**Kick-off: low pallet-carrying mobile robot for the hire fleet**

Our customer hires out warehouse robots for seasonal peaks. It wants an omnidirectional latent lifting AMR: a low robot that picks pallets off the floor and carries them in any direction. Units change site every few months, meet untrained staff and get knocked about. Plan for 400 a year.

**Load.** 600 kg, centred on a pallet 1,200 mm deep and 1,000 mm wide, entered from the 1,000 mm side. Three bottom boards run front to back: 100 mm wide at the edges, up to 190 mm in the middle. Between them the pallet is open to the floor. Entry height is 100 to 120 mm.

**Site.** Pallets stand in bays flush with aisles 1,600 mm wide. The robot takes a pallet from a bay, then leaves along the aisle without turning. Picking up may take 45 s. The footprint may be 1,450 by 1,350 mm. The carried pallet's underside may be at most 220 mm above the floor, because of low doors. Floors are indoor concrete, sometimes damp (friction 0.35), with 5 mm lips at doors and dips of 4 mm.

**Travel.** At least 1.3 m/s loaded, and a stop from full speed within 2.5 m on a damp floor. One charge lasts a seven-hour shift. The customer's docks present their contacts 93 mm above the floor, at 48 V and up to 30 A.

**Safety.** People walk in these aisles, so ISO 3691-4 applies.

**Handling.** At most 400 kg, so that it can go on a van's tail lift with its crate. Staff must be able to push a dead robot out of the way. The hire depot must be able to change a worn drive tyre within an hour.

The layout, processes and suppliers are open. Please come back with a design and a verdict on each of these points.

# The design

## What the aisle and the pallet fix

With the robot in the middle of a 1,600 mm aisle, the pallet's near face is 800 mm from the robot's middle and its centre 600 mm further. Bringing that centre over the robot takes 1,400 mm of travel. The lifting part must enter a 100 mm opening. Two forks carry 300 kg each, or 2,943 N. With an estimated 330 kg of robot, 930 kg stands on the wheels.

## Over the body, not on fixed forks

Fixed forks could drive under the pallet and back out. The load would then stand on wheels inside the 100 mm opening, and those wheels must swivel before the robot can leave sideways. A 100 mm castor needs 132 mm of height, and the lift needs room too. So the forks only fetch. They set the pallet on the robot's decks, and four castors carry it from there.

This makes the body E-shaped: two side prongs, a centre prong, and a slot for each fork. Each side prong stands on its own two castors, so little of the pallet's weight crosses the joint at the closed end. The centre pads lie 2.5 mm below the grip strips and stay out of the load unless a board sags.

The 4 mm deck spans up to 255 mm between its supports. A pallet's edge board puts 2,950 N on 725 mm of strip, 107 mm from one support: 4.07 × 148 × 107 / 255 = 253 N mm per mm, or 95 MPa. S235 is enough.

## Reaching 1,400 mm from a 1,310 mm robot

A single-stage fork would leave its slot altogether. Two stages of 700 mm keep each stage on rollers 360 mm apart. One 400 W servo in the centre prong turns two pinions, which drive racks on the inner rails. A roller chain round each rack rail doubles the travel.

The rails steer and push, but don't carry the pallet. Each fork stands on four floor rollers and floats in its carriage: 8 mm down to a level floor and 5 mm more into a dip. A cantilevered fork would put the pallet's tipping moment into the rails; here the floor takes it.

The servo gives 29 N m on a 20 mm pitch radius, about 1,400 N at the rails and 700 N at the forks. Rolling 666 kg of load and forks at 3 % drag needs 196 N. If one fork jams, its rail sees 4,000 N and its chain half of that, against 4.4 kN breaking load. The rack and pinion teeth are induction hardened because one mesh may take that whole peak.

## Lifting 240 mm from a 95 mm fork

With 120 mm of entry height and a deck at 191.5 mm, the fork top must pass 312 mm. It rises to 335 mm, and its 1 mm pads make that 336, which leaves 24 mm under the pallet.

Scissors fold flat enough, but they push badly when low. Two in tandem, with arms of 370 mm, meet a 100 mm pallet at a rise of 47 mm. The thrust is 2,943 × 367 / 47 = 23 kN. One scissor of twice the arm length would need 46 kN. One short scissor would support too little of the pallet.

A 25 × 10 ball screw pushes both scissors through two bars. The geared servo gives 51 N m, so 2π × 51 × 0.9 / 0.010 = 28.8 kN. Friction may raise the need to 26 kN, which is still to be tested. The torque limit is 40 kN, against 72 kN static for the screw. The brake holds 1.3 × 45 = 58.5 N m, and the load returns 37.

If one scissor took the whole load, its 15 mm fixed pin would see 11.5 kN a side at a lever of 7 mm, or 243 MPa. Pins and arms are therefore 42CrMo4.

## Getting the forks off the floor

Rollers on the floor would stop sideways travel. A separate retracting drive would need room that the slots lack. Instead, each fork top comes to rest on four lugs in its slot. As the scissors close further, they draw the base up until the rollers are 8 mm clear. Notches in the top pass the lugs when the fork has run out 46 mm, with 18 mm to spare each way.

## Sideways without turning

A differential drive must turn the body first. Turning, this body sweeps a circle of about 1,680 mm, too much for the aisle. Two steered drives on a diagonal, turning 110 degrees each way, go in any direction.

Each drive sits on a sprung rocker. Two springs give 977 N each, at levers of 122 and 270 mm, so 883 N reaches the wheel. With the drive's own weight that makes about 1,070 N, empty or loaded. On a damp floor both tyres hold 2 × 1,070 × 0.35 = 749 N, or 0.8 m/s² on 930 kg. Stops are ramped at 0.7 m/s². That takes 651 N, or 21 N m a wheel, of the 33 N m rated. Castor drag helps a stop but hinders a start: at 3 % of 6,983 N it adds 210 N, which the tyres wouldn't hold. Starts are therefore ramped at 0.5 m/s², which takes 465 + 210 = 675 N. Starts with the castors turned across are still to be tested.

Turning a standing 40 mm tyre takes roughly 0.8 × 1,070 N × 10 mm = 9 N m; the steering gives 55. Motor leads rise through the hollow steering axis. Over 0.4 m, 110 degrees twists them 275 degrees a metre, so no slip ring is needed.

## Making 400 a year

The frame, decks, forks and carriages are mostly laser-cut and bent sheet; a change needs no new press tool. Tabs set most of the frame's plates, and a gauge bar in each slot keeps the walls true during welding. Weld scatter remains, so the rail rollers stand on blocks that are set sideways in slots and in height on shims.

The eight orange corner pieces are moulded in ABS, with 3 mm walls, 0.5 to 1 degree of draft and 3 degrees where the mould halves shut on each other. Rails are milled from flat bar, and gears are hobbed. Motors, reducers, bearings, chains, castors, battery and bumpers are bought.

## Feeding a fork that moves 1,400 mm

Each fork has one 9 mm trailing cable. It runs round a sheave on the intermediate stage, so its length stays constant over the stroke. The bend radius is 68 mm, or 7.5 diameters. A spring of about 35 N keeps it taut.

## Assembly and the hire depot

Castors go on the welded frame first. The reach drive follows, then the forks, which roll in from the front. The steered drives are lowered in as units. Wiring, corner covers and decks come last. Four M10 lifting points lie under holes in the decks.

For a tyre change, the drive comes out onto the bench. Two stay screws and six wheel screws release the wheel, which slides off over the brake. Motor, bearing and encoder stay together. A button in the rear panel releases the wheel and reach brakes, fed from outside if the battery is dead.

## Check against the brief

- **Payload, 600 kg:** met by calculation: 23 kN, or 26 with friction, of 28.8 rated and 40 for a short start; friction to be tested.
- **Pallet entry:** height met with 4 mm to spare, 96 under 100; width missed. The rails stand 193 mm apart, so a 190 mm centre board leaves 1.5 mm a side. Their noses are tapered, but a slightly skewed pallet will touch. The slots must move outward; how far has to be worked out, and the body, 156 mm under its limit in width, grows with them.
- **Aisle and footprint:** met as drawn, 1,310 by 1,194 mm, with sideways travel. The moved slots and the rebuilt corners must together stay within 1,450 by 1,350 mm.
- **Pallet underside:** met, 191.5 mm of 220.
- **Pick-up time:** met by calculation. Lowering, reaching, lifting, returning and setting down take about 35 s of the 45: 267 mm of screw travel at 11.1 mm/s, and 1,400 mm of rail travel at 125 mm/s.
- **Speed:** met, 220 rpm on a 130 mm wheel is 1.5 m/s, against 1.3.
- **Damp stop:** met by calculation, 1.8 m of 2.5 with 0.15 s of response: 0.15 × 1.5 + 1.5² / (2 × 0.7).
- **Seven hours:** to be tested. 1,344 Wh allows 192 W on average; the estimate is 160 W.
- **Dips:** open until castors for 400 kg are found, and then to be tested. The forks follow 5 mm and the drives 9. But with one castor over a dip, two others may carry (9,123 − 2,140) / 2 = 3,490 N each, just too much for castors rated at 350 kg. At the 400 kg the robot may weigh, it is 3,835 N, or 391 kg. The castors are therefore specified for 400 kg; a maker who offers that at this size, 132 mm high, has still to be found.
- **Lips:** met rolling, by calculation, and to be tested. Two loaded castors against 5 mm need about 1,700 N, more than twice what the tyres grip on a damp floor, so the robot can't climb a lip from rest. Rolling at 0.3 m/s, it has 42 J and needs 17, so it crosses lips moving. When it has stopped against one, the controller backs it off 300 mm for a run, once the way behind is free. At 0.5 m/s² it reaches 0.3 m/s in 90 mm; the rest lets the castors swing round.
- **Dock:** height and current met, contacts at 93 mm for 30 A. The dock must also feed the port's two pilot contacts with 24 V; to be tested on the customer's docks. Where they can't, the port must switch on by the dock's own 48 V and go dead on undocking; that circuit has to be worked out.
- **ISO 3691-4:** missed. Only 48 mm is open for the low scanners, and the ones that fit are not safety-rated. Bumpers and stop buttons are rated, but a 16 mm bumper can't protect a person at full speed. The low scanners must give way to safety-rated ones, with corners rebuilt to take them; the room this costs has to be worked out. Until this is solved, the robot belongs in aisles closed to people.
- **Mass:** 330 kg estimated of 400, to be weighed; the changes still to be drawn add to it. If the 400 includes the crate, 70 kg is left for both, so we must ask the customer.
- **Pushing a dead robot:** to be tested with the forks parked and the tyres along the push; missed with the tyres across it, or with the forks on the floor, where their rollers stop it going sideways. The lifts stay braked, so a raised load stays up. Each lift needs a hand drive that parks its fork and holds the load when let go; how staff reach it has to be worked out. The steering needs one too, since tyres left across the push would have to skid, at 0.8 × 2 × 1,070 = 1,700 N. A raised pallet must come down on both forks by turns, a little at a time, or it tips.
- **Tyre within an hour:** to be tested.
- **Knocks and changes of site:** not shown. The bumpers stand 8 mm proud, but the ABS corners need an impact test, and setting up with untrained staff a trial.
- **400 a year:** not shown; welding and assembly hours and the suppliers' capacity have to be worked out.

I haven't drawn the safety-rated scanners with their corners, the moved slots, the hand drives or the port's other circuit into the model below. The first three hold up its release. So do the castors until a maker is found, and the port's circuit if the docks can't feed its pilot contacts.

design.py (build123d, millimetres) builds the pieces and their assembly, and ends with product, the parts list, where each made piece names the folder of its shop programs. Its other words: bodies: what moves as one, the first standing still; joins: how the copies of a body hold; joints: a tree, each at 0 in the pose drawn; loops: pins that close a linkage; couples: gears, screws, belts and cables; followers: pushed along until they touch; rolls: how it runs on the floor; springs: their two ends; cables: drawn only; order: each copy with the way it comes from, and how far; show: about six seconds of the product at work; along: threaded on before the wire is fixed; carries: the load of its use; yearly: how many are made in a year; spec: the ratings, loads, sizes and flows of such a product; drives: what moves each axis; tools: tool points with their payload. Part 1 of 5:

FILE: design.py
"""Omnidirectional latent pallet robot, 600 kg: an E-shaped body on two steered drives, with two telescoping scissor forks."""

import math
from collections import defaultdict
from functools import cache

from build123d import *


# ---------------------------------------------------------------- body
LENGTH, WIDTH, HEIGHT = 1310, 1194, 190
BUMPER_OUT, BUMPER_D, BUMPER_Z = 8, 16, 35
EDGE_X, EDGE_Y, CORNER_R = WIDTH // 2 - BUMPER_OUT, LENGTH // 2 - BUMPER_OUT, 100
FLOOR_Z, FLOOR_T = 26, 6
FLOOR_TOP, FLOOR_X, FLOOR_Y = FLOOR_Z + FLOOR_T, WIDTH // 2 - BUMPER_D, LENGTH // 2 - BUMPER_D
NOSE_HALF, DECK_IN, WALL_T = 95, 283, 5
WALL_BACK = 3  # the slots' walls stand back from the floor plate's edges, in closed tab slots, and 4.5 clear of the rails
SLOT_IN, SLOT_OUT = NOSE_HALF - WALL_BACK, DECK_IN + WALL_BACK
FORK_X, SLOT_HALF = (SLOT_IN + SLOT_OUT) // 2, (SLOT_OUT - SLOT_IN) // 2
PRONG_IN, SIDE_X, SIDE_T = SLOT_OUT + WALL_T, 553, 4
PRONG_X = 418  # line of the drives and castors
DECK_T, COVER_T, PAD_T = 4, 3, 1.5
DECK_Z, COVER_TOP, NOSE_TOP, STEP_Y = HEIGHT - DECK_T, 187.5, 173, -221
COVER_Z, NOSE_Z, NOSE_T = COVER_TOP - COVER_T, NOSE_TOP - COVER_T, 4
REAR_Y, BEAM_Y, BEAM_Z = 602, 345, 112  # cross beam over the fork tails
BEAM_TOP = BEAM_Z + WALL_T
BULKHEAD_Y, SHELF_Z, SHELF_T = 390, 132, 8
SHELF_TOP, FENCE_Y, FENCE_CUT = SHELF_Z + SHELF_T, 591, 88
CENTRE_BULKHEADS = (-600, 40)  # they carry the cameras
TAB_L, TAB_PLAY, TAB_SHORT = 30, 0.25, 1  # tabs in slots set the frame's plates for welding
WALL_TABS_Y, SIDE_TABS_Y, SHELF_TABS_Y, BULKHEAD_TABS_X, CENTRE_TABS_X = (-450, 0, 500), (-150, 150), (480, 560), (340, 496), (-50, 50)
DECK_POST, POST_D = (487, 545), 16
DECK_POSTS = [(DECK_POST[0], k * DECK_POST[1]) for k in (1, -1)]
DECK_SCREWS_IN = [(307, -228), (307, 228), (301, -579), (301, 579)]
DECK_SCREWS_OUT = [(576, -308), (576, 0), (576, 308)]
LIFTING_EYES = [(305, -558), (305, 558)]
COVER_SCREW_X, COVER_SCREWS_Y, NOSE_SCREWS_Y = 76, (-210, 245), (-609, -255)
FINGER_D, FINGER_HOLES_Y = 14, (-191, 264)
COVER_SCREWS_REAR = [(x, 585) for x in (-255, -78, 78, 255)]
GRIP_STRIP, GRIP_STRIP_X = (182, 725), 439
CENTRE_PAD, CENTRE_PADS_Y = (160, 76), (-127, 157, 437)
CAMERA_Y, CAMERA_HOLE, REAR_NOTCH = 8, 28, (-64, 96)
WINDOW, WINDOW_T, NOSE_WINDOW_Z = (143, 39), 2, 102
SIDE_WINDOWS, WINDOW_CUT = [(-214, 88), (232, 139)], (WINDOW[0] - 16, WINDOW[1] - 14)
LIGHT, LIGHT_AT = (211, 39), (-181, 142)
PANEL_Y, PANEL_T = 644, 2  # closed end with screen, charging port and buttons
PANEL_STANDOFF = PANEL_Y - PANEL_T - REAR_Y - WALL_T
PANEL_SCREWS = [(x, z) for x in (-262, 262) for z in (60, 150)]
SCREEN, SCREEN_AT, PORT, PORT_AT = (104, 66), (130, 112), (84, 44), (0, 93)
BUTTONS = [(x, z) for x in (-135, -100) for z in (90, 125)]
RELEASE_AT, RESCUE_AT = (-170, 90), (-170, 125)  # brake release button, and the socket for its outside supply
SWITCH_AT, SWITCH_SHAFT, SWITCH_KNOB, SWITCH_HOLE = (226, 138), 12, 40, 48  # the main switch's knob lies sunk in the rear panel
BACKING_W, BACKING_SCREW_IN = 11, 7  # rail behind the bumpers
BACKING_X, BACKING_Y = FLOOR_X - BACKING_SCREW_IN, FLOOR_Y - BACKING_SCREW_IN
FRONT_BACKING_SCREWS = [(x, -BACKING_Y) for x in (360, 475)] + [(BACKING_X, y) for y in range(-520, 241, 190)]
REAR_BACKING_SCREWS = [(x, BACKING_Y) for x in (150, 450)] + [(BACKING_X, y) for y in (425, 530)]

# ---------------------------------------------------------------- orange covers
SHELL, DRAFT, SEAM = 3, 1, 0.5
SHUT_OFF, INSIDE_R, ROOT_R = 3, SHELL / 2, SHELL / 4  # lean of the open sides, and radii in inside corners and at the roots of walls and bosses
BAND_FRONT, BAND_REAR = (320, 106, 148), (336, 97, 143)  # start along the side, lower edge, ledge
CROWN_IN, CROWN_TOP = 5, 185
BAND_SCREWS = [(311, 610), (568, 402)]
EYE_X, EYE_DROP, SQUARE_Y, BARREL_D = 444, 21, 446, 16
STOP_Y, STOP_SLANT, STOP_SEAT = 487, 48, 52
LEDGE_Z, RIM_Z, FOOT_Z = 58, 45, 30
FRONT_FOOT, REAR_FOOT = 336, (264, 400)  # the seam between sill and rear skirt runs through the rear foot
FRONT_SKIRT_BOSSES = [(330, 626), (540, 600), (564, 380)]
REAR_SKIRT_BOSSES = [(400, 618), (540, 600), (564, 370)]
SILL_T, SILL_SCREW_X, SILL_SCREW_PITCH = 2, 565, 237
SILL_SCREWS = [(SILL_SCREW_X, (REAR_FOOT[0] - BAND_FRONT[0]) / 2 + k * SILL_SCREW_PITCH) for k in (-1, 0, 1)]
SCANNER_AT, SCANNER_HOLES = (528, 586), 36

# ---------------------------------------------------------------- steered drives and castors
DRIVE_Y, WHEEL_D, WHEEL_W, WELL_D = 255, 130, 40, 216
AXLE_Z, HUB_RATIO = WHEEL_D / 2, 15
CHEEK_X, CHEEK_T, CHEEK_R, CHEEK_RECESS, RECESS_DEEP = 30, 14, 54, 89, 2
CHEEK_SEAT = CHEEK_X + CHEEK_T - RECESS_DEEP
CHEEK_SCREW_Y, CHEEK_DOWEL_Y = 19, 36
BRAKE_PLATE_D, BRAKE_PLATE_T, STAY_FIT, STAY_EAR, STAY_SCREW_Y = 94, CHEEK_T - RECESS_DEEP, 0.05, (70, 10), 62  # the wheel's bore passes over the brake plate
CARRIER_D, CARRIER_PCD, CARRIER_PILOT, RING_D, RING_FLANGE_T, WHEEL_PCD = 80, 70, 40, 96, 6, 107
STATOR_D, STATOR_L, STATOR_X, ROTOR_BORE = 85, 23, 50, 51
HOUSING_D, HOUSING_END, HOUSING_PCD = 104, 86, 96
BRAKE_D, BRAKE_L, BRAKE_PCD, BRAKE_KEY_X, BRAKE_SOCKET = 87, 42, 72, -58, (-16, 28)
MODULE, GEAR_TEETH, PINION_TEETH, BACKLASH = 2, 120, 24, 0.1
GEAR_Z, GEAR_T, GEAR_RECESS, STEERING_STOP_R = 133, 14, 1.5, 76
PINION_Y = -MODULE * (GEAR_TEETH + PINION_TEETH) // 2
SLEW_BORE, SLEW_D, SLEW_T, SLEW_PCD_IN, SLEW_PCD_OUT = 55, 120, 15, 65, 105
SLEW_Z, SLEW_SCREWS, CABLE_BORE = GEAR_Z + GEAR_T - GEAR_RECESS, (0, 45, 135, 180, 225, 315), 44
ROCKER_Z, ROCKER_T, ROCKER_HALF, ROCKER_CHEEK_T, ROCKER_FRONT, ROCKER_BACK = 162, 10, 65, 8, -126, -205
ROCKER_RIB = (-36, GEAR_Z + GEAR_T + 2)  # end and lower edge of the ribs that reach over the gear
MOTOR_PLATE_Z, SERVO_SQUARE, SERVO_HOLES, SERVO_PILOT, CABLE_SLOT = 119, 60, 49.5, 50, 24
ANGLE_SCREW_X, ANGLE_SOCKET = 41, (0, -28, 2.5)  # steering encoder, over the pinion
PIVOT_Y, SPRING_AT, SPRING_LUG_Z, SPRING_PLAY = -270, (88, -148), 46, 4.5
SPRING_D, SPRING_WIRE, SPRING_COILS, SPRING_L, SPRING_FREE = 34, 5, 6.5, 75, 100
SPRING_Z = SPRING_LUG_Z + ROCKER_CHEEK_T
WAY_IN = (7, -110, 33)  # a drive is lowered this far from its place, where the slot wall's flange is cut back
CASTOR_Y, CASTOR_D, CASTOR_TRAIL, CASTOR_HOLES, CASTOR_WELL = 485, 100, 25, 70, 172

# ---------------------------------------------------------------- forks; x counts from the fork's middle, heights are those of the parked fork
FORK_TOP, FORK_LOW, FORK_HIGH = 185, 95, 335
FLOAT, DIP = 8, 5  # the fork sinks this far onto a level floor, and this much further into a dip
TOP_HALF, TOP_T, TOP_FLANGE, TOP_FRONT, TOP_BACK, TONGUE = 80, 4, 18, -533, 302, (90, 22)
NOTCHES, NOTCH_L, PARK_OFFSET = (-345, 110), 46, 46
PARK_LUG, PARK_T = (23, 24), 10  # reach and height; a notch passes its lug with 18 to spare each way
FORK_PADS = {"long": ((38, 68), -33), "short": ((28, 52), -388)}
FORK_PAD_X, FORK_HOLES = 45, [(x, y) for x in (-53, -18, 18, 53) for y in (155, 215)]
FORK_SMALL_HOLES = [(18, -524), (61, -290), (61, -232), (61, -174), (40, -128), (15, 278), (15, 305)]
BASE_HALF, BASE_T, BASE_Z, BASE_TOP, BASE_BACK = 65, 5, 14, 82, 548
BASE_FLOOR = BASE_Z + BASE_T
TIP_Y, TIP_W, TIP_T, END_T = -585, 148, 10, 8
TIP_SCREWS, TIP_EYES = [(x, z) for x in (-25, 25) for z in (32, 62)], [(-42, 47), (42, 47)]
ARM_L, ARM_T, PIN_D, BUSH_D, HEAD_D = 370, 8, 15, 17, 12  # scissors
RUN_D, BUSH_PRESS_D, HEAD_PRESS_D = PIN_D - 0.03, BUSH_D + 0.04, HEAD_D + 0.03  # lands of the pins: running in a bush, and pressed
FIXED_PIN_Y, SCISSOR_PITCH, PIN_Z, PIN_DROP = -510, 445, 38, 22
OUTER_ARM_X, INNER_ARM_X, BAR_X, TRACK_X, TRACK_T = 51.5, 43, 34.5, 32.5, 10  # inner faces
RISE, RISE_LOW, RISE_HIGH = (top - PIN_DROP - PIN_Z for top in (FORK_TOP, FORK_LOW + FLOAT, FORK_HIGH + FLOAT))
SPAN, SPAN_LOW, SPAN_HIGH = (math.sqrt(ARM_L**2 - rise**2) for rise in (RISE, RISE_LOW, RISE_HIGH))
LUG_SEAT, LUG_SCREWS, TRACK_SCREWS, SLEEVE_D = PIN_DROP - TOP_T, 14, (220, 278, 336), 22
PIVOT_Z = FLOOR_TOP + LUG_SEAT
STUB_FLANGE, STUB_FLATS, STUB_SCREWS = (44, 5), 20, [(-15, 0), (15, 0)]
STRIP, STRIP_T, STRIP_X, STRIP_AT, STRIP_SCREWS = (10, 170), 3, 40, 303, [(0, -75), (0, 75)]
BAR_H, BAR_END, BAR_SCALLOP = 2 * (PIN_Z - BASE_FLOOR - STRIP_T - 0.1), 24, (262, 44, 8)  # the scallop's place, length and depth
NUT_BLOCK_AT, NUT_BLOCK_L, NUT_BLOCK_SCREWS, FOOT_D = 384, 44, 15, 20
SCREW_Z, SCREW_D, SCREW_LEAD, SCREW_Y, DRIVE_END = 45, 25, 10, 290, 17
NUT_D, NUT_PCD, NUT_L, NUT_FLANGE, OVERRUN = 40, 51, 85, 12, 0.2
NUT_SEAT = FIXED_PIN_Y + NUT_BLOCK_AT + NUT_BLOCK_L / 2
SCREW_FRONT, SCREW_BACK = (round(NUT_SEAT + NUT_FLANGE - SCREW_Y + reach, 1) for reach in (SPAN_HIGH - NUT_L - OVERRUN, SPAN_LOW + OVERRUN))  # ends of the ball thread
THRUST_D, THRUST_BORE, THRUST_T, THRUST_GAP, AXIAL_BEARING = 42, 20, 15, 10, (25, 11)
BLOCK_HALF, BLOCK_H, BLOCK_L, GEARBOX_FLANGE, GEARBOX_HOLES = 28, 50, 72, (92, 8), (76, 32)
BLOCK_WINGS, BLOCK_SCREW, TRUNNION_AT, WING_HALF, WING_PLAY, WING_RELIEF = 40, (47, 16), 58, BASE_HALF - BASE_T, 1, (13, 6)  # lengths count from SCREW_Y
LIMIT_GAP, LIMIT_BRACKET_AT, CIRCLIP_X = 1, 12, BASE_HALF + 0.5
TRUNNION_D, TRUNNION_FIT, TRUNNION_L, DOWEL_D, DOWEL_L, DOWEL_GRIP = 20, 19.97, 30, 10, 22, 0.02
ROLLER_D, ROLLER_W, ROLLER_HUB, REAR_AXLE_Y, SPACER_L = 60, 25, 27, 410, 9.5
AXLE_HEAD, AXLE_FLATS, AXLE_THREAD = (19, 2), 17, 14
AXLE_L = AXLE_HEAD[1] + ROLLER_HUB + 0.2
GUIDE_BLOCK, GUIDE_T, GUIDES_Y, GUIDE_Z = (24, 30), 6, (270, 470), 50
GIB_D, GIB_L, GIB_PLAY, GIBS_Y, GIB_Z = 10, 6, 0.1, (184, 528), 32  # brass screws in the carriage guide the fork sideways
LEAD_D, LEAD_CLIP_X, LEAD_CLIPS_Y, LEAD_CLIP_REACH = 3, 46, (-430, -300, -105, 140), 5.3  # the sensors' leads lie in the channel's corners
LEAD_CLIP_MIDDLE, LEAD_CLIP_T = (17, -207), 0.6

# ---------------------------------------------------------------- telescope
REACH = 1400
STROKE = REACH // 2
RAIL_X, RAIL_W, RAIL_Z, RAIL_H, RAIL_Y, RAIL_HALF = 72.5, 20, 55, 32, 14, 584
RAIL_RISE, NOSE_TAPER = 12, (40, 12)  # the rack rail's wall side stands higher, over the chain; its nose leads past a pallet's centre block
GROOVE_HALF, GROOVE_DEEP, CAM_D, CAM_W, CAM_PLAY, PAD_PLAY = 530, 8, 22, 7, 0.2, 0.15
LIP_W, LIP_H, KEEPER_Y, KEEPER_L, KEEPER_T, KEEPER_W, KEEPER_DROP = 5, 3, 304, 32, 15, 10, 1.5
RAIL_TOP, LIP_Z, RIB_W = RAIL_Z + RAIL_H / 2, RAIL_Z - RAIL_H / 2 - LIP_H, 10
KEEPER_Z, KEEPER_SCREWS = LIP_Z - KEEPER_DROP, [(x, -KEEPER_T / 2) for x in (-8, 8)]
FRAME_CAMS, CARRIAGE_CAMS = (RAIL_Y - GROOVE_HALF, RAIL_Y + GROOVE_HALF - STROKE), (RAIL_Y - GROOVE_HALF + STROKE, RAIL_Y + GROOVE_HALF)
CAM_BLOCK, CAM_BLOCK_X, CAM_BLOCK_SCREWS, CAM_BLOCK_SET, CAM_SHIM_T = (56, 45, 15), SLOT_HALF + WALL_T + 3, (-20, 20), 2, 1
RACK_Y, RACK_Z, RACK_TEETH, REACH_TEETH, REACH_Y = 180, 89, 118, 20, -170
REACH_Z, REACH_SHAFT, REACH_HUB, REACH_FEET, GUARD_T = RACK_Z + MODULE * REACH_TEETH / 2, 20, 32, (76, 60), 12
IDLER_HALF, IDLER_Z, IDLER_TEETH, IDLER_LUG, CHAIN_PITCH, CHAIN_H, CHAIN_W, CHAIN_X = 452, 33.5, 10, (30, 24), 8, 7.1, 8, 87.5  # the lug's length and lower edge
IDLER_R = CHAIN_PITCH / 2 / math.sin(math.pi / IDLER_TEETH)
LINK_W, LINK_HOLE, LINK_END, LINK_REACH = 4.7, 2.4, 3.5, 16  # an anchor's tongue stands for an inner link of the chain, ISO 606 05B
FRAME_ANCHORS_Y, CARRIAGE_ANCHOR_Y, ANCHOR_L, ANCHOR_T, ANCHOR_SET, ANCHOR_ARM_Z = (-366, -304), 350, 50, 10, 6, (24.5, 30.5)
ANCHOR_SCREWS, ANCHOR_BACK, DRAW_LUG = [(108, -12), (108, 12)], 116, (16, 10)
CARRIAGE_X, CARRIAGE_T, CARRIAGE_Z, CARRIAGE_TOP, CARRIAGE_BACK = 66.5, 5, 15, 73, 560
BRIDGE_Y, BRIDGE_T, BRIDGE_SCREWS, BRIDGE_SET = 562, 8, (571, 589), 1
SHEAVE_AT, SHEAVE_R, SHEAVE_RIM, SHEAVE_T, SHEAVE_ARM, SHEAVE_POSTS = (19, 524), 68, 73.5, 15, (24, 10), (50, 130)  # the posts' angles
SHEAVE_Z = RAIL_TOP + BRIDGE_T + SHEAVE_ARM[1]
TRAIL_Z, TRAIL_D, CLIP_T, CLIP_W, CLIP_REACH, CLIP_SQUEEZE = SHEAVE_Z + SHEAVE_T / 2, 9, 1.2, 10, 12, 0.6
CLIP_AT, GRIP_CLIPS_Y, FORK_CLIP_Y, CLIP_SEAT = (-160, 154), (-235, -255), 452, (34, 18, 5)  # the trailing cable is held on the slot wall, by its spring's grip, and on the fork
TAUT_D, TAUT_WIRE, TAUT_COILS, TAUT_L, TAUT_FREE, TAUT_POST_D = 10, 1.2, 40, 110, 64, 8
GRIP_END, GRIP_T, GRIP_STUD, GRIP_STUD_D, GRIP_TRAVEL = -308, 3, (-284, TRAIL_Z - CLIP_REACH), 5, 12  # the grip slides this far each way on a stud in the slot wall
TAUT_POST = (GRIP_END - TAUT_L - TAUT_POST_D / 2, TRAIL_Z)

# ---------------------------------------------------------------- electrics
BATTERY, BATTERY_AT, BATTERY_FEET, BATTERY_FOOT_T = (206, 305, 136), (433, -222), (182, 281), 4
BATTERY_SOCKETS, POLE_Y, FUSE = (-60, -30, 0), BATTERY[1] / 2 - 25, (22, 10)  # plus, minus, and CAN with the wake line; the main fuse is bolted on the plus pole
TRAY, TRAY_AT, TRAY_T, TRAY_FEET, STANDOFF = (202, 300), (-435, 222), 4, (182, 280), 24
BOARD, BOARD_AT, BOARD_HOLES, BOARD_T = (110, 70), (-205, 536), (102, 62), 1.6
BOARD_PLUGS = {"supply": (45, 0), "right light": (32, -27), "left light": (14, -27), "right distance": (-3, -27), "side distance": (-18, -27), "left distance": (-33, -27),
               "buttons": (26, 27), "right home": (2, 27), "left home": (-14, 27)}
ON_BEAM = {"Traction drive": ((120, 80, 36), [(205, 455), (-205, 455)], 4), "Distribution block": ((154, 36, 28), [(0, 435)], 10), "Main switch": ((48, 44, 42), [(SWITCH_AT[0], 560)], 3),
           "Main contactor": ((44, 44, 52), [(55, 560)], 3), "Charge contactor": ((44, 44, 40), [(140, 560)], 3), "Precharge unit": ((24, 30, 30), [(-5, 560)], 1),
           "Converter": ((90, 60, 30), [(-87, 560)], 2)}  # size, places, sockets
SPEAKER_AT = (68, 70)
ON_TRAY = {"Navigation computer": ((150, 130, 58), [(0, -75)], 10), "Safety controller": ((112, 60, 48), [(-33, 70)], 8), "Speaker": ((40, 56, 26), [SPEAKER_AT], 1)}
ON_FLOOR = {"Brake chopper": ((70, 60, 26), [(0, 250)], 1), "Braking resistor": ((110, 50, 22), [(12, 120)], 1)}  # in the centre prong; the floor plate takes their heat
ON_SHELF = {"Drive plug": ((32, 50, 22), [(352, CASTOR_Y)], 2)}  # on the corner shelf beside each drive
UNITS = ON_BEAM | ON_TRAY | ON_FLOOR | ON_SHELF
CABLE_WAYS = {"Harness": ((90, 28), 4, (BEAM_Y + 55, 156.5)), "Trailing cable": ((70, 18), 8, (-65, 150)), "Beam": ((168, 44), 8, (0, 494)), "Port": ((70, 40), 8, (0, 80)),
              "Board": ((70, 24), 8, (BOARD_AT[0], 156)), "Camera": ((36, 30), 8, (-56, 58)), "Corner": ((44, 200), 4, (SIDE_X, 26))}  # size, corner radius, middle
TROUGH, TROUGH_T, TROUGH_LIP, TROUGH_Y, TROUGH_Z = (41, 320, 15), 1.5, (270, 10), 185, 161  # they carry the harness over the steering gears
TROUGH_SCREWS = [(y, 9.5) for y in (-148, 148)]
DUCT, DUCT_Y, DUCT_Z = (10, 220, 20), 230, 162  # and these along the side walls
HOME_SENSOR_AT, HOME_SENSOR_Y, HOME_SENSOR_L = (FORK_X + 20, 50), CARRIAGE_BACK + 1.5, 60  # it sees the fork's own carriage, whatever the chain's wear
EAR, SOCKET_Z = 6, 14  # from a unit's case to its screws, and from its foot to its sockets

CLEAR = {3: 3.4, 4: 4.5, 5: 5.5, 6: 6.6, 8: 9, 10: 11}
WASHERS = {4: (4.3, 9, 0.8), 6: (6.4, 12, 1.6)}  # ISO 7089
PITCH = {3: 0.5, 4: 0.7, 5: 0.8, 6: 1, 8: 1.25, 10: 1.5, 12: 1.75}
X, Y, Z = Vector(1, 0, 0), Vector(0, 1, 0), Vector(0, 0, 1)
CUT = Mode.SUBTRACT


# ================================================================ features
def at(origin=(0, 0, 0), z=Z, x=None):
    """A place, with the piece's z and x along the given ways."""
    return Location(Plane(origin, x_dir=x or (Y if abs(Vector(z).X) > 0.9 else X), z_dir=z))


def grid(dx, dy, centre=(0, 0)):
    return [(centre[0] + i * dx / 2, centre[1] + j * dy / 2) for i in (-1, 1) for j in (-1, 1)]


def circle(d, angles):
    return [(d / 2 * math.cos(math.radians(a)), d / 2 * math.sin(math.radians(a))) for a in angles]


def both(points):
    """The points and their twins on the other side."""
    return [(s * p[0], *p[1:]) for s in (1, -1) for p in points]


def rect(x0, x1, y0, y1, r=0, mode=Mode.ADD):
    with Locations(((x0 + x1) / 2, (y0 + y1) / 2)):
        RectangleRounded(abs(x1 - x0), abs(y1 - y0), r, mode=mode) if r else Rectangle(abs(x1 - x0), abs(y1 - y0), mode=mode)


def windows(size, points, r=3):
    with Locations(*points):
        RectangleRounded(*size, r, mode=CUT)


def cable_way(name):
    size, r, middle = CABLE_WAYS[name]
    windows(size, [middle], r)


def holes(d, points):
    with Locations(*points):
        Circle(d / 2, mode=CUT)


def outline(points, mode=Mode.ADD):
    """A polygon; a third figure rounds that corner."""
    turning = sum(p[0] * q[1] - q[0] * p[1] for p, q in zip(points, [*points[1:], points[0]]))
    with BuildSketch() as shape:
        Polygon(*[p[:2] for p in (points if turning > 0 else points[::-1])], align=None)
        for p in points:
            if len(p) > 2:
                fillet(shape.vertices().sort_by_distance((*p[:2], 0))[0], p[2])
    return shape.sketch if mode is None else add(shape.sketch, mode=mode)


def block(x0, x1, y0, y1, z0, z1, mode=Mode.ADD):
    with Locations(((x0 + x1) / 2, (y0 + y1) / 2, (z0 + z1) / 2)):
        Box(abs(x1 - x0), abs(y1 - y0), abs(z1 - z0), mode=mode)


def rods(d, length, points, way=Z, mode=Mode.ADD):
    with Locations(*[at(p, way) for p in points]):
        Cylinder(d / 2, length, align=(Align.CENTER, Align.CENTER, Align.MIN), mode=mode)


def bores(d, depth, points, way=-Z):
    rods(d, depth, points, way, CUT)


def blind_threads(m, depth, points, way=-Z):
    bores(m, depth, points, way)
    bores(m - PITCH[m], depth + 3 * PITCH[m], points, way)


def blind_reamed(d, depth, points, way=-Z):
    """With the drill's point under the reamed part."""
    drill = d - 0.25
    bores(d, depth, points, way)
    bores(drill, depth + 0.5, points, way)
    with Locations(*[at(Vector(p) + way * (depth + 0.5), way) for p in points]):
        Cone(drill / 2, 0, 0.3 * drill, align=(Align.CENTER, Align.CENTER, Align.MIN), mode=CUT)


def countersinks(m, depth, points, way=-Z):
    """Holes for ISO 10642 screws."""
    with Locations(*[at(p, -way) for p in points]):
        CounterSinkHole(CLEAR[m] / 2, 1.12 * m, depth, 90)


def level(points, z):
    return [(*p, z) for p in points]


def spin(profile, mode=Mode.ADD):
    """A body of revolution about z from (radius, z) points."""
    revolve(Plane.XZ * outline(profile, None), Axis.Z, mode=mode)


def flange(a, b, t, height, r=None, angle=90):
    """A flange bent up from the edge a to b of a sheet on z = 0, to the edge's right; height is its outer size, or at other angles its straight leg."""
    r, a, b = r or t, Vector(a), Vector(b)
    leg = height - r - t if angle == 90 else height
    out, on = Vector(0, -1).rotate(Axis.Z, angle), Vector(1, 0).rotate(Axis.Z, angle)
    with BuildSketch(Plane(a, x_dir=(b - a).cross(Z), z_dir=a - b)) as section:
        with BuildLine():
            inner, outer = CenterArc((0, r + t), r, -90, angle), CenterArc((0, r + t), r + t, -90, angle)
            Polyline(inner @ 1, inner @ 1 + on * leg, inner @ 1 + on * leg + out * t, outer @ 1)
            Line((0, 0), (0, t))
        make_face()
    extrude(section.sketch, amount=-(b - a).length)


def gear(teeth):
    """Involute spur gear, 20 degrees, with a tooth on +x."""
    pitch = MODULE * teeth / 2
    base, tip, root = pitch * math.cos(math.radians(20)), pitch + MODULE, pitch - 1.25 * MODULE
    involute = lambda r: math.tan(math.acos(min(base / r, 1))) - math.acos(min(base / r, 1))
    half = lambda r: (math.pi * MODULE / 2 - BACKLASH) / 2 / pitch + involute(pitch) - involute(r)
    point = lambda r, k, side: Vector(r, 0).rotate(Axis.Z, 360 * k / teeth + side * math.degrees(half(r)))
    start, edges = max(base, root), []
    for k in range(teeth):
        for side in (-1, 1):
            edges.append(Edge.make_three_point_arc(point(start, k, side), point(pitch, k, side), point(tip, k, side)))
            if start > root:
                edges.append(Edge.make_line(point(root, k, side), point(start, k, side)))
        edges += [Edge.make_line(point(tip, k, -1), point(tip, k, 1)), Edge.make_line(point(root, k, 1), point(root, k + 1, -1))]
    return Face(Wire(edges))


def mirrored(part, plane=Plane.XY):
    with BuildPart() as twin:
        add(mirror(part, plane, mode=Mode.PRIVATE))
    return twin.part


# ================================================================ welded frame; upright plates are drawn in y and z, or in x and z
def foot_tabs(places):
    for middle in places:
        rect(middle - TAB_L / 2, middle + TAB_L / 2, FLOOR_Z + TAB_SHORT, FLOOR_TOP)


def tab_slots(size, points):
    with Locations(*points):
        Rectangle(size[0] + TAB_PLAY, size[1] + TAB_PLAY, mode=CUT)


def ears(size, centre):
    return [(centre[0] + k * (size[0] / 2 + EAR), centre[1]) for k in (-1, 1)]


def unit_screws(units):
    return [p for size, spots, _ in units.values() for spot in spots for p in ears(size, spot)]


def make_floor_plate():
    """The frame is welded with a gauge bar clamped in each slot, and the slots' walls are welded from the prongs' side."""
    with BuildPart() as plate:
        with BuildSketch():
            rect(-FLOOR_X, FLOOR_X, -FLOOR_Y, FLOOR_Y, CORNER_R - BUMPER_OUT)
            rect(-NOSE_HALF, NOSE_HALF, NOSE_T - EDGE_Y, 0)
            for s in (1, -1):
                rect(s * NOSE_HALF, s * DECK_IN, -LENGTH, REAR_Y, mode=CUT)
                fillet(vertices().filter_by(lambda v: v.Y < 1 - FLOOR_Y and NOSE_HALF - 1 < s * v.X < DECK_IN + 1), 2)  # the slot's mouth
                holes(WELL_D, [(s * PRONG_X, s * DRIVE_Y)])
                holes(CLEAR[6], [(s * PRONG_X + x, s * (DRIVE_Y + y)) for x, y in both([SPRING_AT])])
                holes(CLEAR[5], grid(2 * (ROCKER_HALF - ROCKER_CHEEK_T - SEAM) - TRACK_T, 2 * LUG_SCREWS, (s * PRONG_X, s * (DRIVE_Y + PIVOT_Y))))
            holes(CASTOR_WELL, grid(2 * PRONG_X, 2 * CASTOR_Y))
            windows((50, 50), [(0, CAMERA_Y)], 6)  # the floor camera looks through
            with Locations(Vector(TRAY_AT) + Vector(SPEAKER_AT)), GridLocations(16, 0, 3, 1):  # sound slots
                SlotOverall(44, 8, rotation=90, mode=CUT)
            holes(6, grid(*BATTERY_FEET, BATTERY_AT))
            holes(CLEAR[6], grid(*REACH_FEET, (0, REACH_Y)))
            holes(CLEAR[4], both([(x, -y) for x, y in FRONT_SKIRT_BOSSES] + REAR_SKIRT_BOSSES + FRONT_BACKING_SCREWS + REAR_BACKING_SCREWS))
            holes(4, unit_screws(ON_FLOOR))
            holes(5, both(SILL_SCREWS) + grid(*TRAY_FEET, TRAY_AT))
            holes(6, both([(FORK_X - x, middle + y) for middle in FRAME_ANCHORS_Y for x, y in ANCHOR_SCREWS]))
            with Locations(*both([(FORK_X + k * (CAM_BLOCK_X + CAM_BLOCK[2] / 2), middle + y) for k in (1, -1) for middle in FRAME_CAMS for y in CAM_BLOCK_SCREWS])):
                SlotOverall(CLEAR[6] + 2 * CAM_BLOCK_SET, CLEAR[6], mode=CUT)
            tab_slots((WALL_T, TAB_L), both([(x, y) for x in (SLOT_IN - WALL_T / 2, SLOT_OUT + WALL_T / 2) for y in WALL_TABS_Y]))
            tab_slots((SIDE_T, TAB_L), both([(SIDE_X - SIDE_T / 2, y) for y in SIDE_TABS_Y]))
            tab_slots((TAB_L, WALL_T), both([(x, k * (BULKHEAD_Y - WALL_T / 2)) for x in BULKHEAD_TABS_X for k in (1, -1)]))
            tab_slots((TAB_L, WALL_T), [(x, y + WALL_T / 2) for x in CENTRE_TABS_X for y in (*CENTRE_BULKHEADS, REAR_Y)])
        extrude(amount=FLOOR_T)
    return plate.part


@cache
def make_slot_wall_right():
    bend, end, (_, band_z, ledge) = DECK_Z - 2 * WALL_T, EDGE_Y - 2, BAND_FRONT
    with BuildPart() as wall:
        with BuildSketch():
            outline([(-end, FLOOR_TOP), (-end, LEDGE_Z), (15 - EDGE_Y, LEDGE_Z), (15 - EDGE_Y, band_z), (-end, band_z), (-end, ledge), (-FENCE_Y, ledge), (-FENCE_Y, bend),
                     (FENCE_Y, bend), (FENCE_Y, BAND_REAR[2]), (end, BAND_REAR[2]), (end, RIM_Z), (FLOOR_Y - BACKING_W - 2, RIM_Z), (FLOOR_Y - BACKING_W - 2, FLOOR_TOP)])
            foot_tabs(WALL_TABS_Y)
            tab_slots((TAB_L, SHELF_T), both([(y, SHELF_Z + SHELF_T / 2) for y in SHELF_TABS_Y]))
            holes(CAM_D + 2, [(y, RAIL_Z) for y in FRAME_CAMS])
            cable_way("Trailing cable")
            cable_way("Harness")
            holes(4, [(CLIP_AT[0], CLIP_AT[1] - CLIP_REACH), GRIP_STUD] + both([(TROUGH_Y + y, TROUGH_Z + z) for y, z in TROUGH_SCREWS]))
            holes(5, [TAUT_POST])
        extrude(amount=WALL_T)
        flange((FENCE_Y - SIDE_T - SEAM, bend), (SIDE_T + SEAM - FENCE_Y, bend), WALL_T, 33)
        bores(5, WALL_T, [(y, DECK_Z, x - SLOT_OUT) for x, y in DECK_SCREWS_IN], -Y)
        bores(CLEAR[10], WALL_T, [(y, DECK_Z, x - SLOT_OUT) for x, y in LIFTING_EYES], -Y)
        bores(MODULE * (GEAR_TEETH + 3), WALL_T, both([(DRIVE_Y + WAY_IN[1], DECK_Z, PRONG_X + WAY_IN[0] - SLOT_OUT)]), -Y)
    return wall.part


def make_slot_wall_left():
    return mirrored(make_slot_wall_right())


@cache
def make_centre_wall_left():
    tabs = [(y - 15, y + 15, NOSE_Z) for y in (NOSE_SCREWS_Y[0] - 8, NOSE_SCREWS_Y[1])] + [(y - 8, y + 10, COVER_Z) for y in COVER_SCREWS_Y]
    with BuildPart() as wall:
        with BuildSketch():
            outline([(NOSE_T - EDGE_Y, FLOOR_TOP), (NOSE_T - EDGE_Y, NOSE_Z), (STEP_Y, NOSE_Z), (STEP_Y, COVER_Z), (BEAM_Y, COVER_Z), (BEAM_Y, BEAM_Z), (REAR_Y, BEAM_Z), (REAR_Y, FLOOR_TOP)])
            for y0, y1, top in tabs:
                rect(y0 - WALL_T, y1 + WALL_T, top - 2 * WALL_T, top + 1, mode=CUT)
                for y in (y0 - WALL_T, y1):  # bend reliefs
                    rect(y, y + WALL_T, top - 2 * WALL_T - 3, top, mode=CUT)
            foot_tabs(WALL_TABS_Y)
            holes(CAM_D + 2, [(y, RAIL_Z + RAIL_RISE) for y in FRAME_CAMS])
            rect(FRAME_ANCHORS_Y[0] - ANCHOR_L / 2 - ANCHOR_SET - 1, FRAME_ANCHORS_Y[1] + ANCHOR_L / 2 + ANCHOR_SET + 1, 0, IDLER_Z + LINK_REACH + 3, mode=CUT)
            holes(REACH_HUB + 6, [(REACH_Y, REACH_Z)])
        extrude(amount=WALL_T)
        for y0, y1, top in tabs:
            flange((y1, top - 2 * WALL_T), (y0, top - 2 * WALL_T), WALL_T, 28)
        for m, rows, top in ((6, NOSE_SCREWS_Y, NOSE_Z), (4, COVER_SCREWS_Y, COVER_Z)):
            bores(m, WALL_T, [(y, top, SLOT_IN - COVER_SCREW_X) for y in rows], -Y)
    return wall.part


def make_centre_wall_right():
    return mirrored(make_centre_wall_left())


@cache
def make_side_wall_right():
    bend, lip = DECK_Z - 2 * SIDE_T, BAND_FRONT[0] + 2
    with BuildPart() as wall:
        with BuildSketch():
            half = [(340, FLOOR_TOP), (340, 110), (BULKHEAD_Y, 110), (BULKHEAD_Y, DECK_Z), (lip + SIDE_T, DECK_Z), (lip + SIDE_T, bend - 3), (lip, bend - 3), (lip, bend)]
            outline(half + [(-y, z) for y, z in half[::-1]])
            foot_tabs(SIDE_TABS_Y)
            windows(WINDOW_CUT, SIDE_WINDOWS)
            windows((LIGHT[0] - 11, LIGHT[1] - 11), [LIGHT_AT], 2)
        extrude(amount=SIDE_T)
        flange((lip, bend), (-lip, bend), SIDE_T, EDGE_X - SIDE_X)
        bores(4, SIDE_T, [(y, DECK_Z, x - SIDE_X + SIDE_T) for x, y in DECK_SCREWS_OUT], -Y)
    return wall.part


def make_side_wall_left():
    return mirrored(make_side_wall_right())


def make_rear_wall():
    bend = COVER_Z - 2 * WALL_T
    with BuildPart() as wall:
        with BuildSketch():
            rect(-SLOT_OUT, SLOT_OUT, FLOOR_TOP, bend)
            foot_tabs(CENTRE_TABS_X)
            cable_way("Port")
            cable_way("Board")
            holes(5, PANEL_SCREWS)
            holes(8, both([HOME_SENSOR_AT]))
            holes(SWITCH_SHAFT + 4, [SWITCH_AT])
        extrude(amount=WALL_T)
        flange((SLOT_OUT, bend), (-SLOT_OUT, bend), WALL_T, 34)
        bores(4, WALL_T, [(x, COVER_Z, REAR_Y + WALL_T - y) for x, y in COVER_SCREWS_REAR], -Y)
    return wall.part


def make_cross_beam():
    bend = BEAM_Y + 2 * WALL_T
    with BuildPart() as beam:
        with BuildSketch():
            rect(-SLOT_OUT, SLOT_OUT, bend, REAR_Y)
            cable_way("Beam")  # cables from the centre prong and the charging port
            holes(4, unit_screws(ON_BEAM))
            holes(3, grid(*BOARD_HOLES, BOARD_AT))
        extrude(amount=WALL_T)
        flange((-SLOT_OUT, bend), (SLOT_OUT, bend), WALL_T, COVER_Z - BEAM_Z)
    return beam.part


def make_bulkhead():
    with BuildPart() as plate:
        with BuildSketch():
            rect(PRONG_IN, SIDE_X - SIDE_T, FLOOR_TOP, SHELF_TOP)
            foot_tabs(BULKHEAD_TABS_X)
            cable_way("Corner")
        extrude(amount=WALL_T)
    return plate.part


def make_centre_bulkhead():
    with BuildPart() as plate:
        with BuildSketch():
            rect(WALL_T - SLOT_IN, SLOT_IN - WALL_T, FLOOR_TOP, 156)
            foot_tabs(CENTRE_TABS_X)
            cable_way("Camera")
            holes(CLEAR[4], both([(12, 80), (12, 140), (45, NOSE_WINDOW_Z)]))
        extrude(amount=WALL_T)
    return plate.part


def make_corner_shelf():
    with BuildPart() as shelf:
        with BuildSketch():
            outline([(PRONG_IN, BULKHEAD_Y), (580, BULKHEAD_Y, 4), (580, 414, 4), (SIDE_X, 414, 4), (SIDE_X, 552), (560, 559), (560, 605), (547, 618), (493, 618), (470, 595), (324, 595, 4), (324, 622, 4), (PRONG_IN, 622)])
            for y in SHELF_TABS_Y:
                rect(SLOT_OUT + TAB_SHORT, PRONG_IN, y - TAB_L / 2, y + TAB_L / 2)
            holes(CLEAR[8], grid(CASTOR_HOLES, CASTOR_HOLES, (PRONG_X, CASTOR_Y)))
            holes(CLEAR[4], grid(SCANNER_HOLES, SCANNER_HOLES, SCANNER_AT)[1:3])
            holes(5, BAND_SCREWS)
            holes(4, unit_screws(ON_SHELF))
            holes(12.2, [DECK_POST, SCANNER_AT])
        extrude(amount=SHELF_T)
    return shelf.part


def make_corner_fence():
    """The dark strip under the deck's corner, drawn flat on its slanted middle."""
    trim = 2 * SIDE_T * math.tan(math.radians(22.5))
    half, high = FENCE_CUT * math.sqrt(2) / 2 - trim, (DECK_Z - SHELF_TOP) / 2
    with BuildPart() as fence:
        with BuildSketch():
            rect(-half, half, -high, high)
        extrude(amount=SIDE_T)
        flange((half, -high), (half, high), SIDE_T, FENCE_Y - FENCE_CUT - BULKHEAD_Y - trim, angle=45)
        flange((-half, high), (-half, -high), SIDE_T, SIDE_X - FENCE_CUT - PRONG_IN - trim, angle=45)
    return fence.part


def make_deck_post():
    top = DECK_Z - SHELF_TOP
    with BuildPart() as post:
        spin([(0, -7), (5.5, -7), (6, -6.5), (6, 0), (POST_D / 2, 0), (POST_D / 2, top - 0.5), (POST_D / 2 - 0.5, top), (0, top)])
        blind_threads(5, 10, [(0, 0, top)])
    return post.part


def make_nose_plate():
    with BuildPart() as plate:
        with BuildSketch():
            rect(-NOSE_HALF, NOSE_HALF, FLOOR_Z + 2, NOSE_Z)
            windows(WINDOW_CUT, [(0, NOSE_WINDOW_Z)])
        extrude(amount=NOSE_T)
    return plate.part


def make_parking_lug():
    """The parked fork's top hangs on four of these gussets; its notches pass them once it has run out a little. They are welded against the gauge bar."""
    reach, high = PARK_LUG
    with BuildPart() as lug:
        with BuildSketch():
            outline([(0, 0), (reach, 0, 2), (reach, -8, 2), (6, -high), (0, -high)])
        extrude(amount=PARK_T)
    return lug.part


def make_pinion_guard():  # an arch over the reach pinion's mesh
    r, foot = MODULE * (REACH_TEETH + 2) / 2 + 2, RACK_Z + MODULE + 2 - REACH_Z
    with BuildPart() as guard:
        with BuildSketch():
            outline([(-r - 10, foot), (r + 10, foot), (r + 10, r + 10, r), (-r - 10, r + 10, r)])
            Circle(r, mode=CUT)
            rect(-r, r, 2 * foot, 0, mode=CUT)
        extrude(amount=GUARD_T)
    return guard.part


# ================================================================ decks and panels
def make_side_deck():
    with BuildPart() as deck:
        with BuildSketch():
            outline([(DECK_IN, -EDGE_Y, 3), (EDGE_X, -EDGE_Y, CORNER_R), (EDGE_X, EDGE_Y, CORNER_R), (DECK_IN, EDGE_Y, 3)])
            holes(16, LIFTING_EYES)
        extrude(amount=DECK_T)
        countersinks(5, DECK_T, level(DECK_SCREWS_IN + DECK_POSTS, DECK_T))
        countersinks(4, DECK_T, level(DECK_SCREWS_OUT, DECK_T))
    return deck.part


def make_centre_cover():
    """Drawn face down, so that its step bends up."""
    bend, rear, wide = STEP_Y - COVER_T + 2 * COVER_T, EDGE_Y - 2, DECK_IN - 3
    half = [(NOSE_HALF, bend), (NOSE_HALF, 318, 3), (FORK_X - 52, 318, 3), (FORK_X - 52, 340, 3), (FORK_X + 52, 340, 3), (FORK_X + 52, 318, 3), (wide, 318, 3), (wide, rear, 3)]
    with BuildPart() as cover:
        with BuildSketch():
            notch = [(-REAR_NOTCH[0], rear, 3), (-REAR_NOTCH[0], REAR_Y - 1, 3), (-REAR_NOTCH[1], REAR_Y - 1, 3), (-REAR_NOTCH[1], rear, 3)]
            outline(half + notch + [(-x, *rest) for x, *rest in half[::-1]])
            windows((CAMERA_HOLE, CAMERA_HOLE), [(0, CAMERA_Y)])
            holes(FINGER_D, both([(COVER_SCREW_X, y) for y in FINGER_HOLES_Y]))
        extrude(amount=COVER_T)
        flange((-NOSE_HALF, bend), (NOSE_HALF, bend), COVER_T, COVER_TOP - NOSE_TOP)
        countersinks(4, COVER_T, level(both([(COVER_SCREW_X, y) for y in COVER_SCREWS_Y]) + COVER_SCREWS_REAR, 0), Z)
    return cover.part


def make_nose_cover():
    with BuildPart() as cover:
        with BuildSketch():
            rect(-NOSE_HALF, NOSE_HALF, -EDGE_Y, STEP_Y - SEAM, 2)
            holes(CLEAR[6], both([(COVER_SCREW_X, y) for y in NOSE_SCREWS_Y]))
        extrude(amount=COVER_T)
    return cover.part


def make_rear_panel():
    half, bend = SLOT_OUT - 1, 168
    with BuildPart() as panel:
        with BuildSketch():
            rect(-half, half, RIM_Z, bend)
            for size, centre in ((SCREEN, SCREEN_AT), (PORT, PORT_AT)):
                windows((size[0] + 1, size[1] + 1), [centre], 2)
                holes(CLEAR[4], ears(size, centre))
            holes(BARREL_D + 0.2, [*BUTTONS, RELEASE_AT, RESCUE_AT])
            holes(SWITCH_HOLE, [SWITCH_AT])
            holes(CLEAR[5], PANEL_SCREWS)
        extrude(amount=PANEL_T)
        flange((half, bend), (-half, bend), PANEL_T, PANEL_Y - REAR_Y - WALL_T - 1)
    return panel.part


def make_sill_left():
    """Drawn face down. Its flange is longer behind the front bumper's end."""
    bend, front, back = EDGE_X - 2 * SILL_T, SEAM - BAND_FRONT[0], BAND_REAR[0] - SEAM
    with BuildPart() as sill:
        with BuildSketch():
            rect(SIDE_X + SEAM, bend, front, back)
            holes(CLEAR[5], SILL_SCREWS)
        extrude(amount=SILL_T)
        flange((bend, front), (bend, back), SILL_T, LEDGE_Z - RIM_Z)
        block(EDGE_X - SILL_T, EDGE_X, REAR_FOOT[0], back, LEDGE_Z - RIM_Z, LEDGE_Z - FOOT_Z)
    return sill.part


def make_sill_right():
    return mirrored(make_sill_left(), Plane.XZ)


def pad(size, t, r=3):
    with BuildPart() as piece:
        with BuildSketch():
            RectangleRounded(*size, r)
        extrude(amount=t)
    return piece.part


def make_grip_strip():
    return pad(GRIP_STRIP, PAD_T)


def make_centre_pad():
    return pad(CENTRE_PAD, PAD_T)


def make_long_fork_pad():
    return pad(FORK_PADS["long"][0], 1)


def make_short_fork_pad():
    return pad(FORK_PADS["short"][0], 1)


def make_window():
    return pad(WINDOW, WINDOW_T, 4)


def make_tray():
    with BuildPart() as tray:
        with BuildSketch():
            RectangleRounded(*TRAY, 6)
            holes(CLEAR[5], grid(*TRAY_FEET))
            holes(34, [SPEAKER_AT])  # the speaker faces down
            holes(4, unit_screws(ON_TRAY))
        extrude(amount=TRAY_T)
    return tray.part


def make_cable_trough():
    """x counts from the slot wall; the lip ends short of the screws, so that a driver reaches them."""
    (width, length, high), (lip_l, lip_h) = TROUGH, TROUGH_LIP
    near, far = 2 * TROUGH_T, width - 2 * TROUGH_T
    with BuildPart() as trough:
        with BuildSketch():
            side = [(near, length / 2), (far - 3, length / 2, 3), (far - 3, lip_l / 2), (far, lip_l / 2)]
            outline(side + [(x, -y, *r) for x, y, *r in side[::-1]])
        extrude(amount=TROUGH_T)
        flange((near, length / 2), (near, -length / 2), TROUGH_T, high)
        flange((far, -lip_l / 2), (far, lip_l / 2), TROUGH_T, lip_h)
        bores(CLEAR[4], TROUGH_T, [(0, y, z) for y, z in TROUGH_SCREWS], X)
    return trough.part


def make_io_board():
    with BuildPart() as board:
        with BuildSketch():
            RectangleRounded(*BOARD, 2)
            holes(3.2, grid(*BOARD_HOLES))
        extrude(amount=BOARD_T)
    return board.part


# ================================================================ moulded corners, drawn for the corner at +x, +y
def drafted(points, z0, z1, draft=DRAFT, mode=Mode.ADD):
    extrude(Plane.XY.offset(z0) * outline(points, None), amount=z1 - z0, taper=draft, mode=mode)


def corner(start, inset=0):
    """Outline of a corner piece before its open sides are trimmed: along the side from start, and round the corner past the slot wall."""
    return [(DECK_IN, start + inset), (EDGE_X - inset, start + inset), (EDGE_X - inset, EDGE_Y - inset, CORNER_R - inset), (DECK_IN, EDGE_Y - inset)]


def corner_block(start, inner, low, ledge):
    """Its open sides, at the slot wall and along the inner points, lean more than its walls, since the mould's halves shut on each other there."""
    near = PRONG_IN + SEAM
    drafted(corner(start), low, ledge)
    drafted([(near, LENGTH), (near, inner[0][1]), *inner[1:], (LENGTH, 0), (LENGTH, LENGTH)], low, ledge, SHUT_OFF, Mode.INTERSECT)


def corner_room(start, low, ledge, recess=None):
    """The hollow of a corner piece, rounded where its walls meet."""
    with BuildPart() as room:
        drafted(corner(start, SHELL), low, ledge - SHELL)
        if recess:
            add(recess, mode=CUT)
        top, side = faces().sort_by(Axis.Z)[-1], faces().sort_by(Axis.X)[-1]
        fillet((top.edges() + side.edges()).filter_by_position(Axis.Z, low + 1, ledge), INSIDE_R)
    return room.part


def round_roots(z):
    """Rounds the roots of all that stands on the level faces at z."""
    ledges = faces().filter_by(Plane.XY).filter_by_position(Axis.Z, z - 0.01, z + 0.01)
    fillet([edge for ledge in ledges for wire in ledge.inner_wires() for edge in wire.edges()], ROOT_R)


def rib(line, t=SHELL):
    """Outline of a wall that lies t thick to the left of a line, and is rounded inside its bends."""
    ways = [(Vector(b) - Vector(a)).normalized() for a, b in zip(line, line[1:])]
    lefts = [Z.cross(a + b) / (1 + a.dot(b)) for a, b in zip([ways[0], *ways], [*ways, ways[-1]])]
    first, *bends, last = [(p[0] + t * n.X, p[1] + t * n.Y) for p, n in zip(line, lefts)]
    return [*line, last, *[(*p, INSIDE_R) for p in bends[::-1]], first]

def stop_seat():
    """Middle and normal of the slanted face that carries the stop button."""
    normal = Vector(math.sin(math.radians(STOP_SLANT)), 0, math.cos(math.radians(STOP_SLANT)))
    return Vector(571.5, STOP_Y, 128.5), normal


def stop_recess(grow):
    middle, normal = stop_seat()
    with BuildPart() as recess:
        for rise in (-grow, 40):
            with BuildSketch(Plane(middle + normal * rise, x_dir=Y, z_dir=normal)):
                Rectangle(STOP_SEAT + 1.4 * rise + 2.44 * grow, 120)
        loft()
        fillet(edges().filter_by(lambda e: abs((e @ 0.5 - middle).dot(normal) + grow) < 0.01 and abs((e % 0.5).Y) < 0.01), INSIDE_R + grow)
    return recess.part


FENCE_LINE = [(PRONG_IN, FENCE_Y + SEAM), (SIDE_X - FENCE_CUT + SEAM, FENCE_Y + SEAM), (SIDE_X + SEAM, FENCE_Y - FENCE_CUT + SEAM), (SIDE_X + SEAM, 0)]
BAND_LINE = [(x, y - back) for (x, y), back in zip(FENCE_LINE, (1.5, 1.5, 2, 0))]  # at the band's lower edge, from where its open side leans out to the fence


@cache
def band_skin(band, crown, stop):
    """Outer form of a corner cover."""
    start, low, ledge = band
    with BuildPart() as skin:
        corner_block(start, BAND_LINE, low, ledge)
        if crown:  # it hides the hanging scanner's screws
            centre, r = Vector(EDGE_X - CORNER_R, EDGE_Y - CORNER_R), CORNER_R - CROWN_IN
            with BuildSketch(Plane.XY.offset(ledge)) as wall:
                for inset, mode in ((0, Mode.ADD), (SHELL, CUT)):
                    with BuildLine(mode=Mode.PRIVATE) as line:
                        arc = CenterArc(centre, r - inset, 5 + 0.6 * inset, 76 - 1.2 * inset)
                        a, b = Vector(FENCE_LINE[2]) + Vector(-inset, 4 + inset) * 0.7, Vector(FENCE_LINE[1]) + Vector(4 + inset, -inset) * 0.7
                        back = Vector(-3, -3) * bool(inset)
                        Polyline(arc @ 1, b + back, a + back, arc @ 0)
                    make_face(line.edges(), mode=mode)
                fillet(vertices().filter_by(lambda v: abs((Vector(v) - centre).length - r + SHELL) < 0.01), INSIDE_R)
            extrude(amount=CROWN_TOP - ledge, taper=DRAFT / 2)
            round_roots(ledge)
        if stop:
            add(stop_recess(0), mode=CUT)
    return skin.part


@cache
def band_moulding(band, crown, stop):
    start, low, ledge = band
    with BuildPart() as cover:
        add(band_skin(band, crown, stop))
        add(corner_room(start, low, ledge, stop_recess(SHELL) if stop else None), mode=CUT)
        if ledge - SHELL > SHELF_TOP:  # feet on the shelf
            with Locations(*level(BAND_SCREWS, SHELF_TOP)):
                Cone(5, 5.2, ledge - SHELL - SHELF_TOP, align=(Align.CENTER, Align.CENTER, Align.MIN))
            round_roots(ledge - SHELL)
        with Locations(*level(BAND_SCREWS, SHELF_TOP)):
            Cone(2.9, 2.75, ledge - SHELF_TOP, align=(Align.CENTER, Align.CENTER, Align.MIN), mode=CUT)
        if not crown:  # the navigation scanner stands here
            with Locations((*SCANNER_AT, SHELF_TOP)):
                Cone(30.1, 30, SHELL, align=(Align.CENTER, Align.CENTER, Align.MIN), mode=CUT)
    return cover.part


def band_holes(band, crown, stop):
    """Mouth and inward way of the holes for the distance sensors and the stop button."""
    z = band[2] - EYE_DROP
    lean, tilt = (z - band[1]) * math.tan(math.radians(DRAFT)), math.radians(DRAFT)
    found = [(Vector(EYE_X, EDGE_Y - lean, z), -Vector(0, math.cos(tilt), math.sin(tilt)))]
    if not crown:
        found.append((Vector(EDGE_X - lean, SQUARE_Y, z), -Vector(math.cos(tilt), 0, math.sin(tilt))))
    return found + [(stop_seat()[0], -stop_seat()[1])] * stop


PLAIN_COVER, STOP_COVER, SCANNER_COVER = (BAND_FRONT, True, False), (BAND_FRONT, True, True), (BAND_REAR, False, False)


def band_cover(kind):
    with BuildPart() as cover:
        add(band_moulding(*kind))
        for mouth, way in band_holes(*kind):
            add(Solid.make_cylinder(BARREL_D / 2 + 0.1, SHELL + 2, Plane(mouth - way, z_dir=way)), mode=CUT)
    return cover.part


def make_plain_corner_cover():
    return band_cover(PLAIN_COVER)


def make_stop_corner_cover():
    return mirrored(band_cover(STOP_COVER), Plane.XZ)


def make_scanner_corner_cover():
    return band_cover(SCANNER_COVER)


FRONT_SKIRT = (BAND_FRONT[0], ((0, 622), (485, 580), (524, 540), (SIDE_X + SEAM, 342), (SIDE_X + SEAM, 0)), (((562, 322), (531, 543)), ((490, 587.5), (PRONG_IN + 5, 631))))
REAR_SKIRT = (BAND_REAR[0], ((0, 622), (499, 574), (SIDE_X + SEAM, 350), (SIDE_X + SEAM, 0)), (((559, 344), (505, 580), (PRONG_IN + 5, 631)),))
OPEN_REAR_SKIRT = (BAND_REAR[0], FRONT_SKIRT[1][:3] + REAR_SKIRT[1][2:], (((559, 344), FRONT_SKIRT[2][0][1]), FRONT_SKIRT[2][1]))  # round the rear corner's low scanner


@cache
def skirt_skin(kind):
    """Outer form of a skirt: its ledge, and the walls that stand back from the scan plane."""
    start, inner, walls = kind
    with BuildPart() as skin:
        corner_block(start, inner, RIM_Z, LEDGE_Z)
        for line in walls:
            drafted(rib(line), LEDGE_Z, BAND_FRONT[1] - SEAM, DRAFT / 2)
        round_roots(LEDGE_Z)
    return skin.part


@cache
def skirt(kind):
    start, *_ = kind
    front = kind is FRONT_SKIRT
    bosses = FRONT_SKIRT_BOSSES if front else REAR_SKIRT_BOSSES
    foot = grid(FRONT_FOOT - PRONG_IN - SEAM, SHELL, ((FRONT_FOOT + PRONG_IN + SEAM) / 2, EDGE_Y - SHELL / 2)) if front else grid(SHELL, REAR_FOOT[1] - start, (EDGE_X - SHELL / 2, (start + REAR_FOOT[1]) / 2))
    with BuildPart() as piece:
        add(skirt_skin(kind))
        add(corner_room(start, RIM_Z, LEDGE_Z), mode=CUT)
        extrude(Plane.XY.offset(RIM_Z) * outline([foot[k] for k in (0, 1, 3, 2)], None), amount=FOOT_Z - RIM_Z, taper=DRAFT / 2)
        with Locations(*level(bosses, FLOOR_TOP)):
            Cone(4, 4.25, LEDGE_Z - SHELL - FLOOR_TOP, align=(Align.CENTER, Align.CENTER, Align.MIN))
            round_roots(LEDGE_Z - SHELL)
            Cone(1.75, 1.5, LEDGE_Z - SHELL - FLOOR_TOP, align=(Align.CENTER, Align.CENTER, Align.MIN), mode=CUT)
    return piece.part


def make_front_skirt_left():
    return skirt(FRONT_SKIRT)


def make_front_skirt_right():
    return mirrored(skirt(FRONT_SKIRT), Plane.XZ)


def make_rear_skirt_right():
    return skirt(REAR_SKIRT)


def make_rear_skirt_left():
    return mirrored(skirt(OPEN_REAR_SKIRT), Plane.YZ)


# ================================================================ steered drive
def make_rocker_top():
    with BuildPart() as plate:
        with BuildSketch():
            Circle(ROCKER_HALF)
            rect(-ROCKER_HALF, ROCKER_HALF, ROCKER_BACK, 0)
            holes(CABLE_BORE, [(0, 0)])
            windows((CABLE_SLOT, 2 * ROCKER_HALF), [(0, ROCKER_HALF)])  # the cables lie in this slot
            windows((68, 68), [(0, PINION_Y)], 8)
            holes(4, both([(ANGLE_SCREW_X, PINION_Y)]))
        extrude(amount=ROCKER_T)
        countersinks(5, ROCKER_T, level(circle(SLEW_PCD_IN, SLEW_SCREWS), ROCKER_T))
    return plate.part


def make_rocker_cheek():
    with BuildPart() as cheek:
        with BuildSketch():
            outline([(ROCKER_FRONT, SPRING_LUG_Z - 4, 4), (ROCKER_FRONT, ROCKER_RIB[1], 5), (*ROCKER_RIB, 3), (ROCKER_RIB[0], ROCKER_Z), (ROCKER_BACK, ROCKER_Z),
                     (PIVOT_Y - 15, PIVOT_Z + 20, 14), (PIVOT_Y - 15, PIVOT_Z - 14, 12), (PIVOT_Y + 15, PIVOT_Z - 14, 14)])
            holes(PIN_D, [(PIVOT_Y, PIVOT_Z)])
        extrude(amount=ROCKER_CHEEK_T)
    return cheek.part
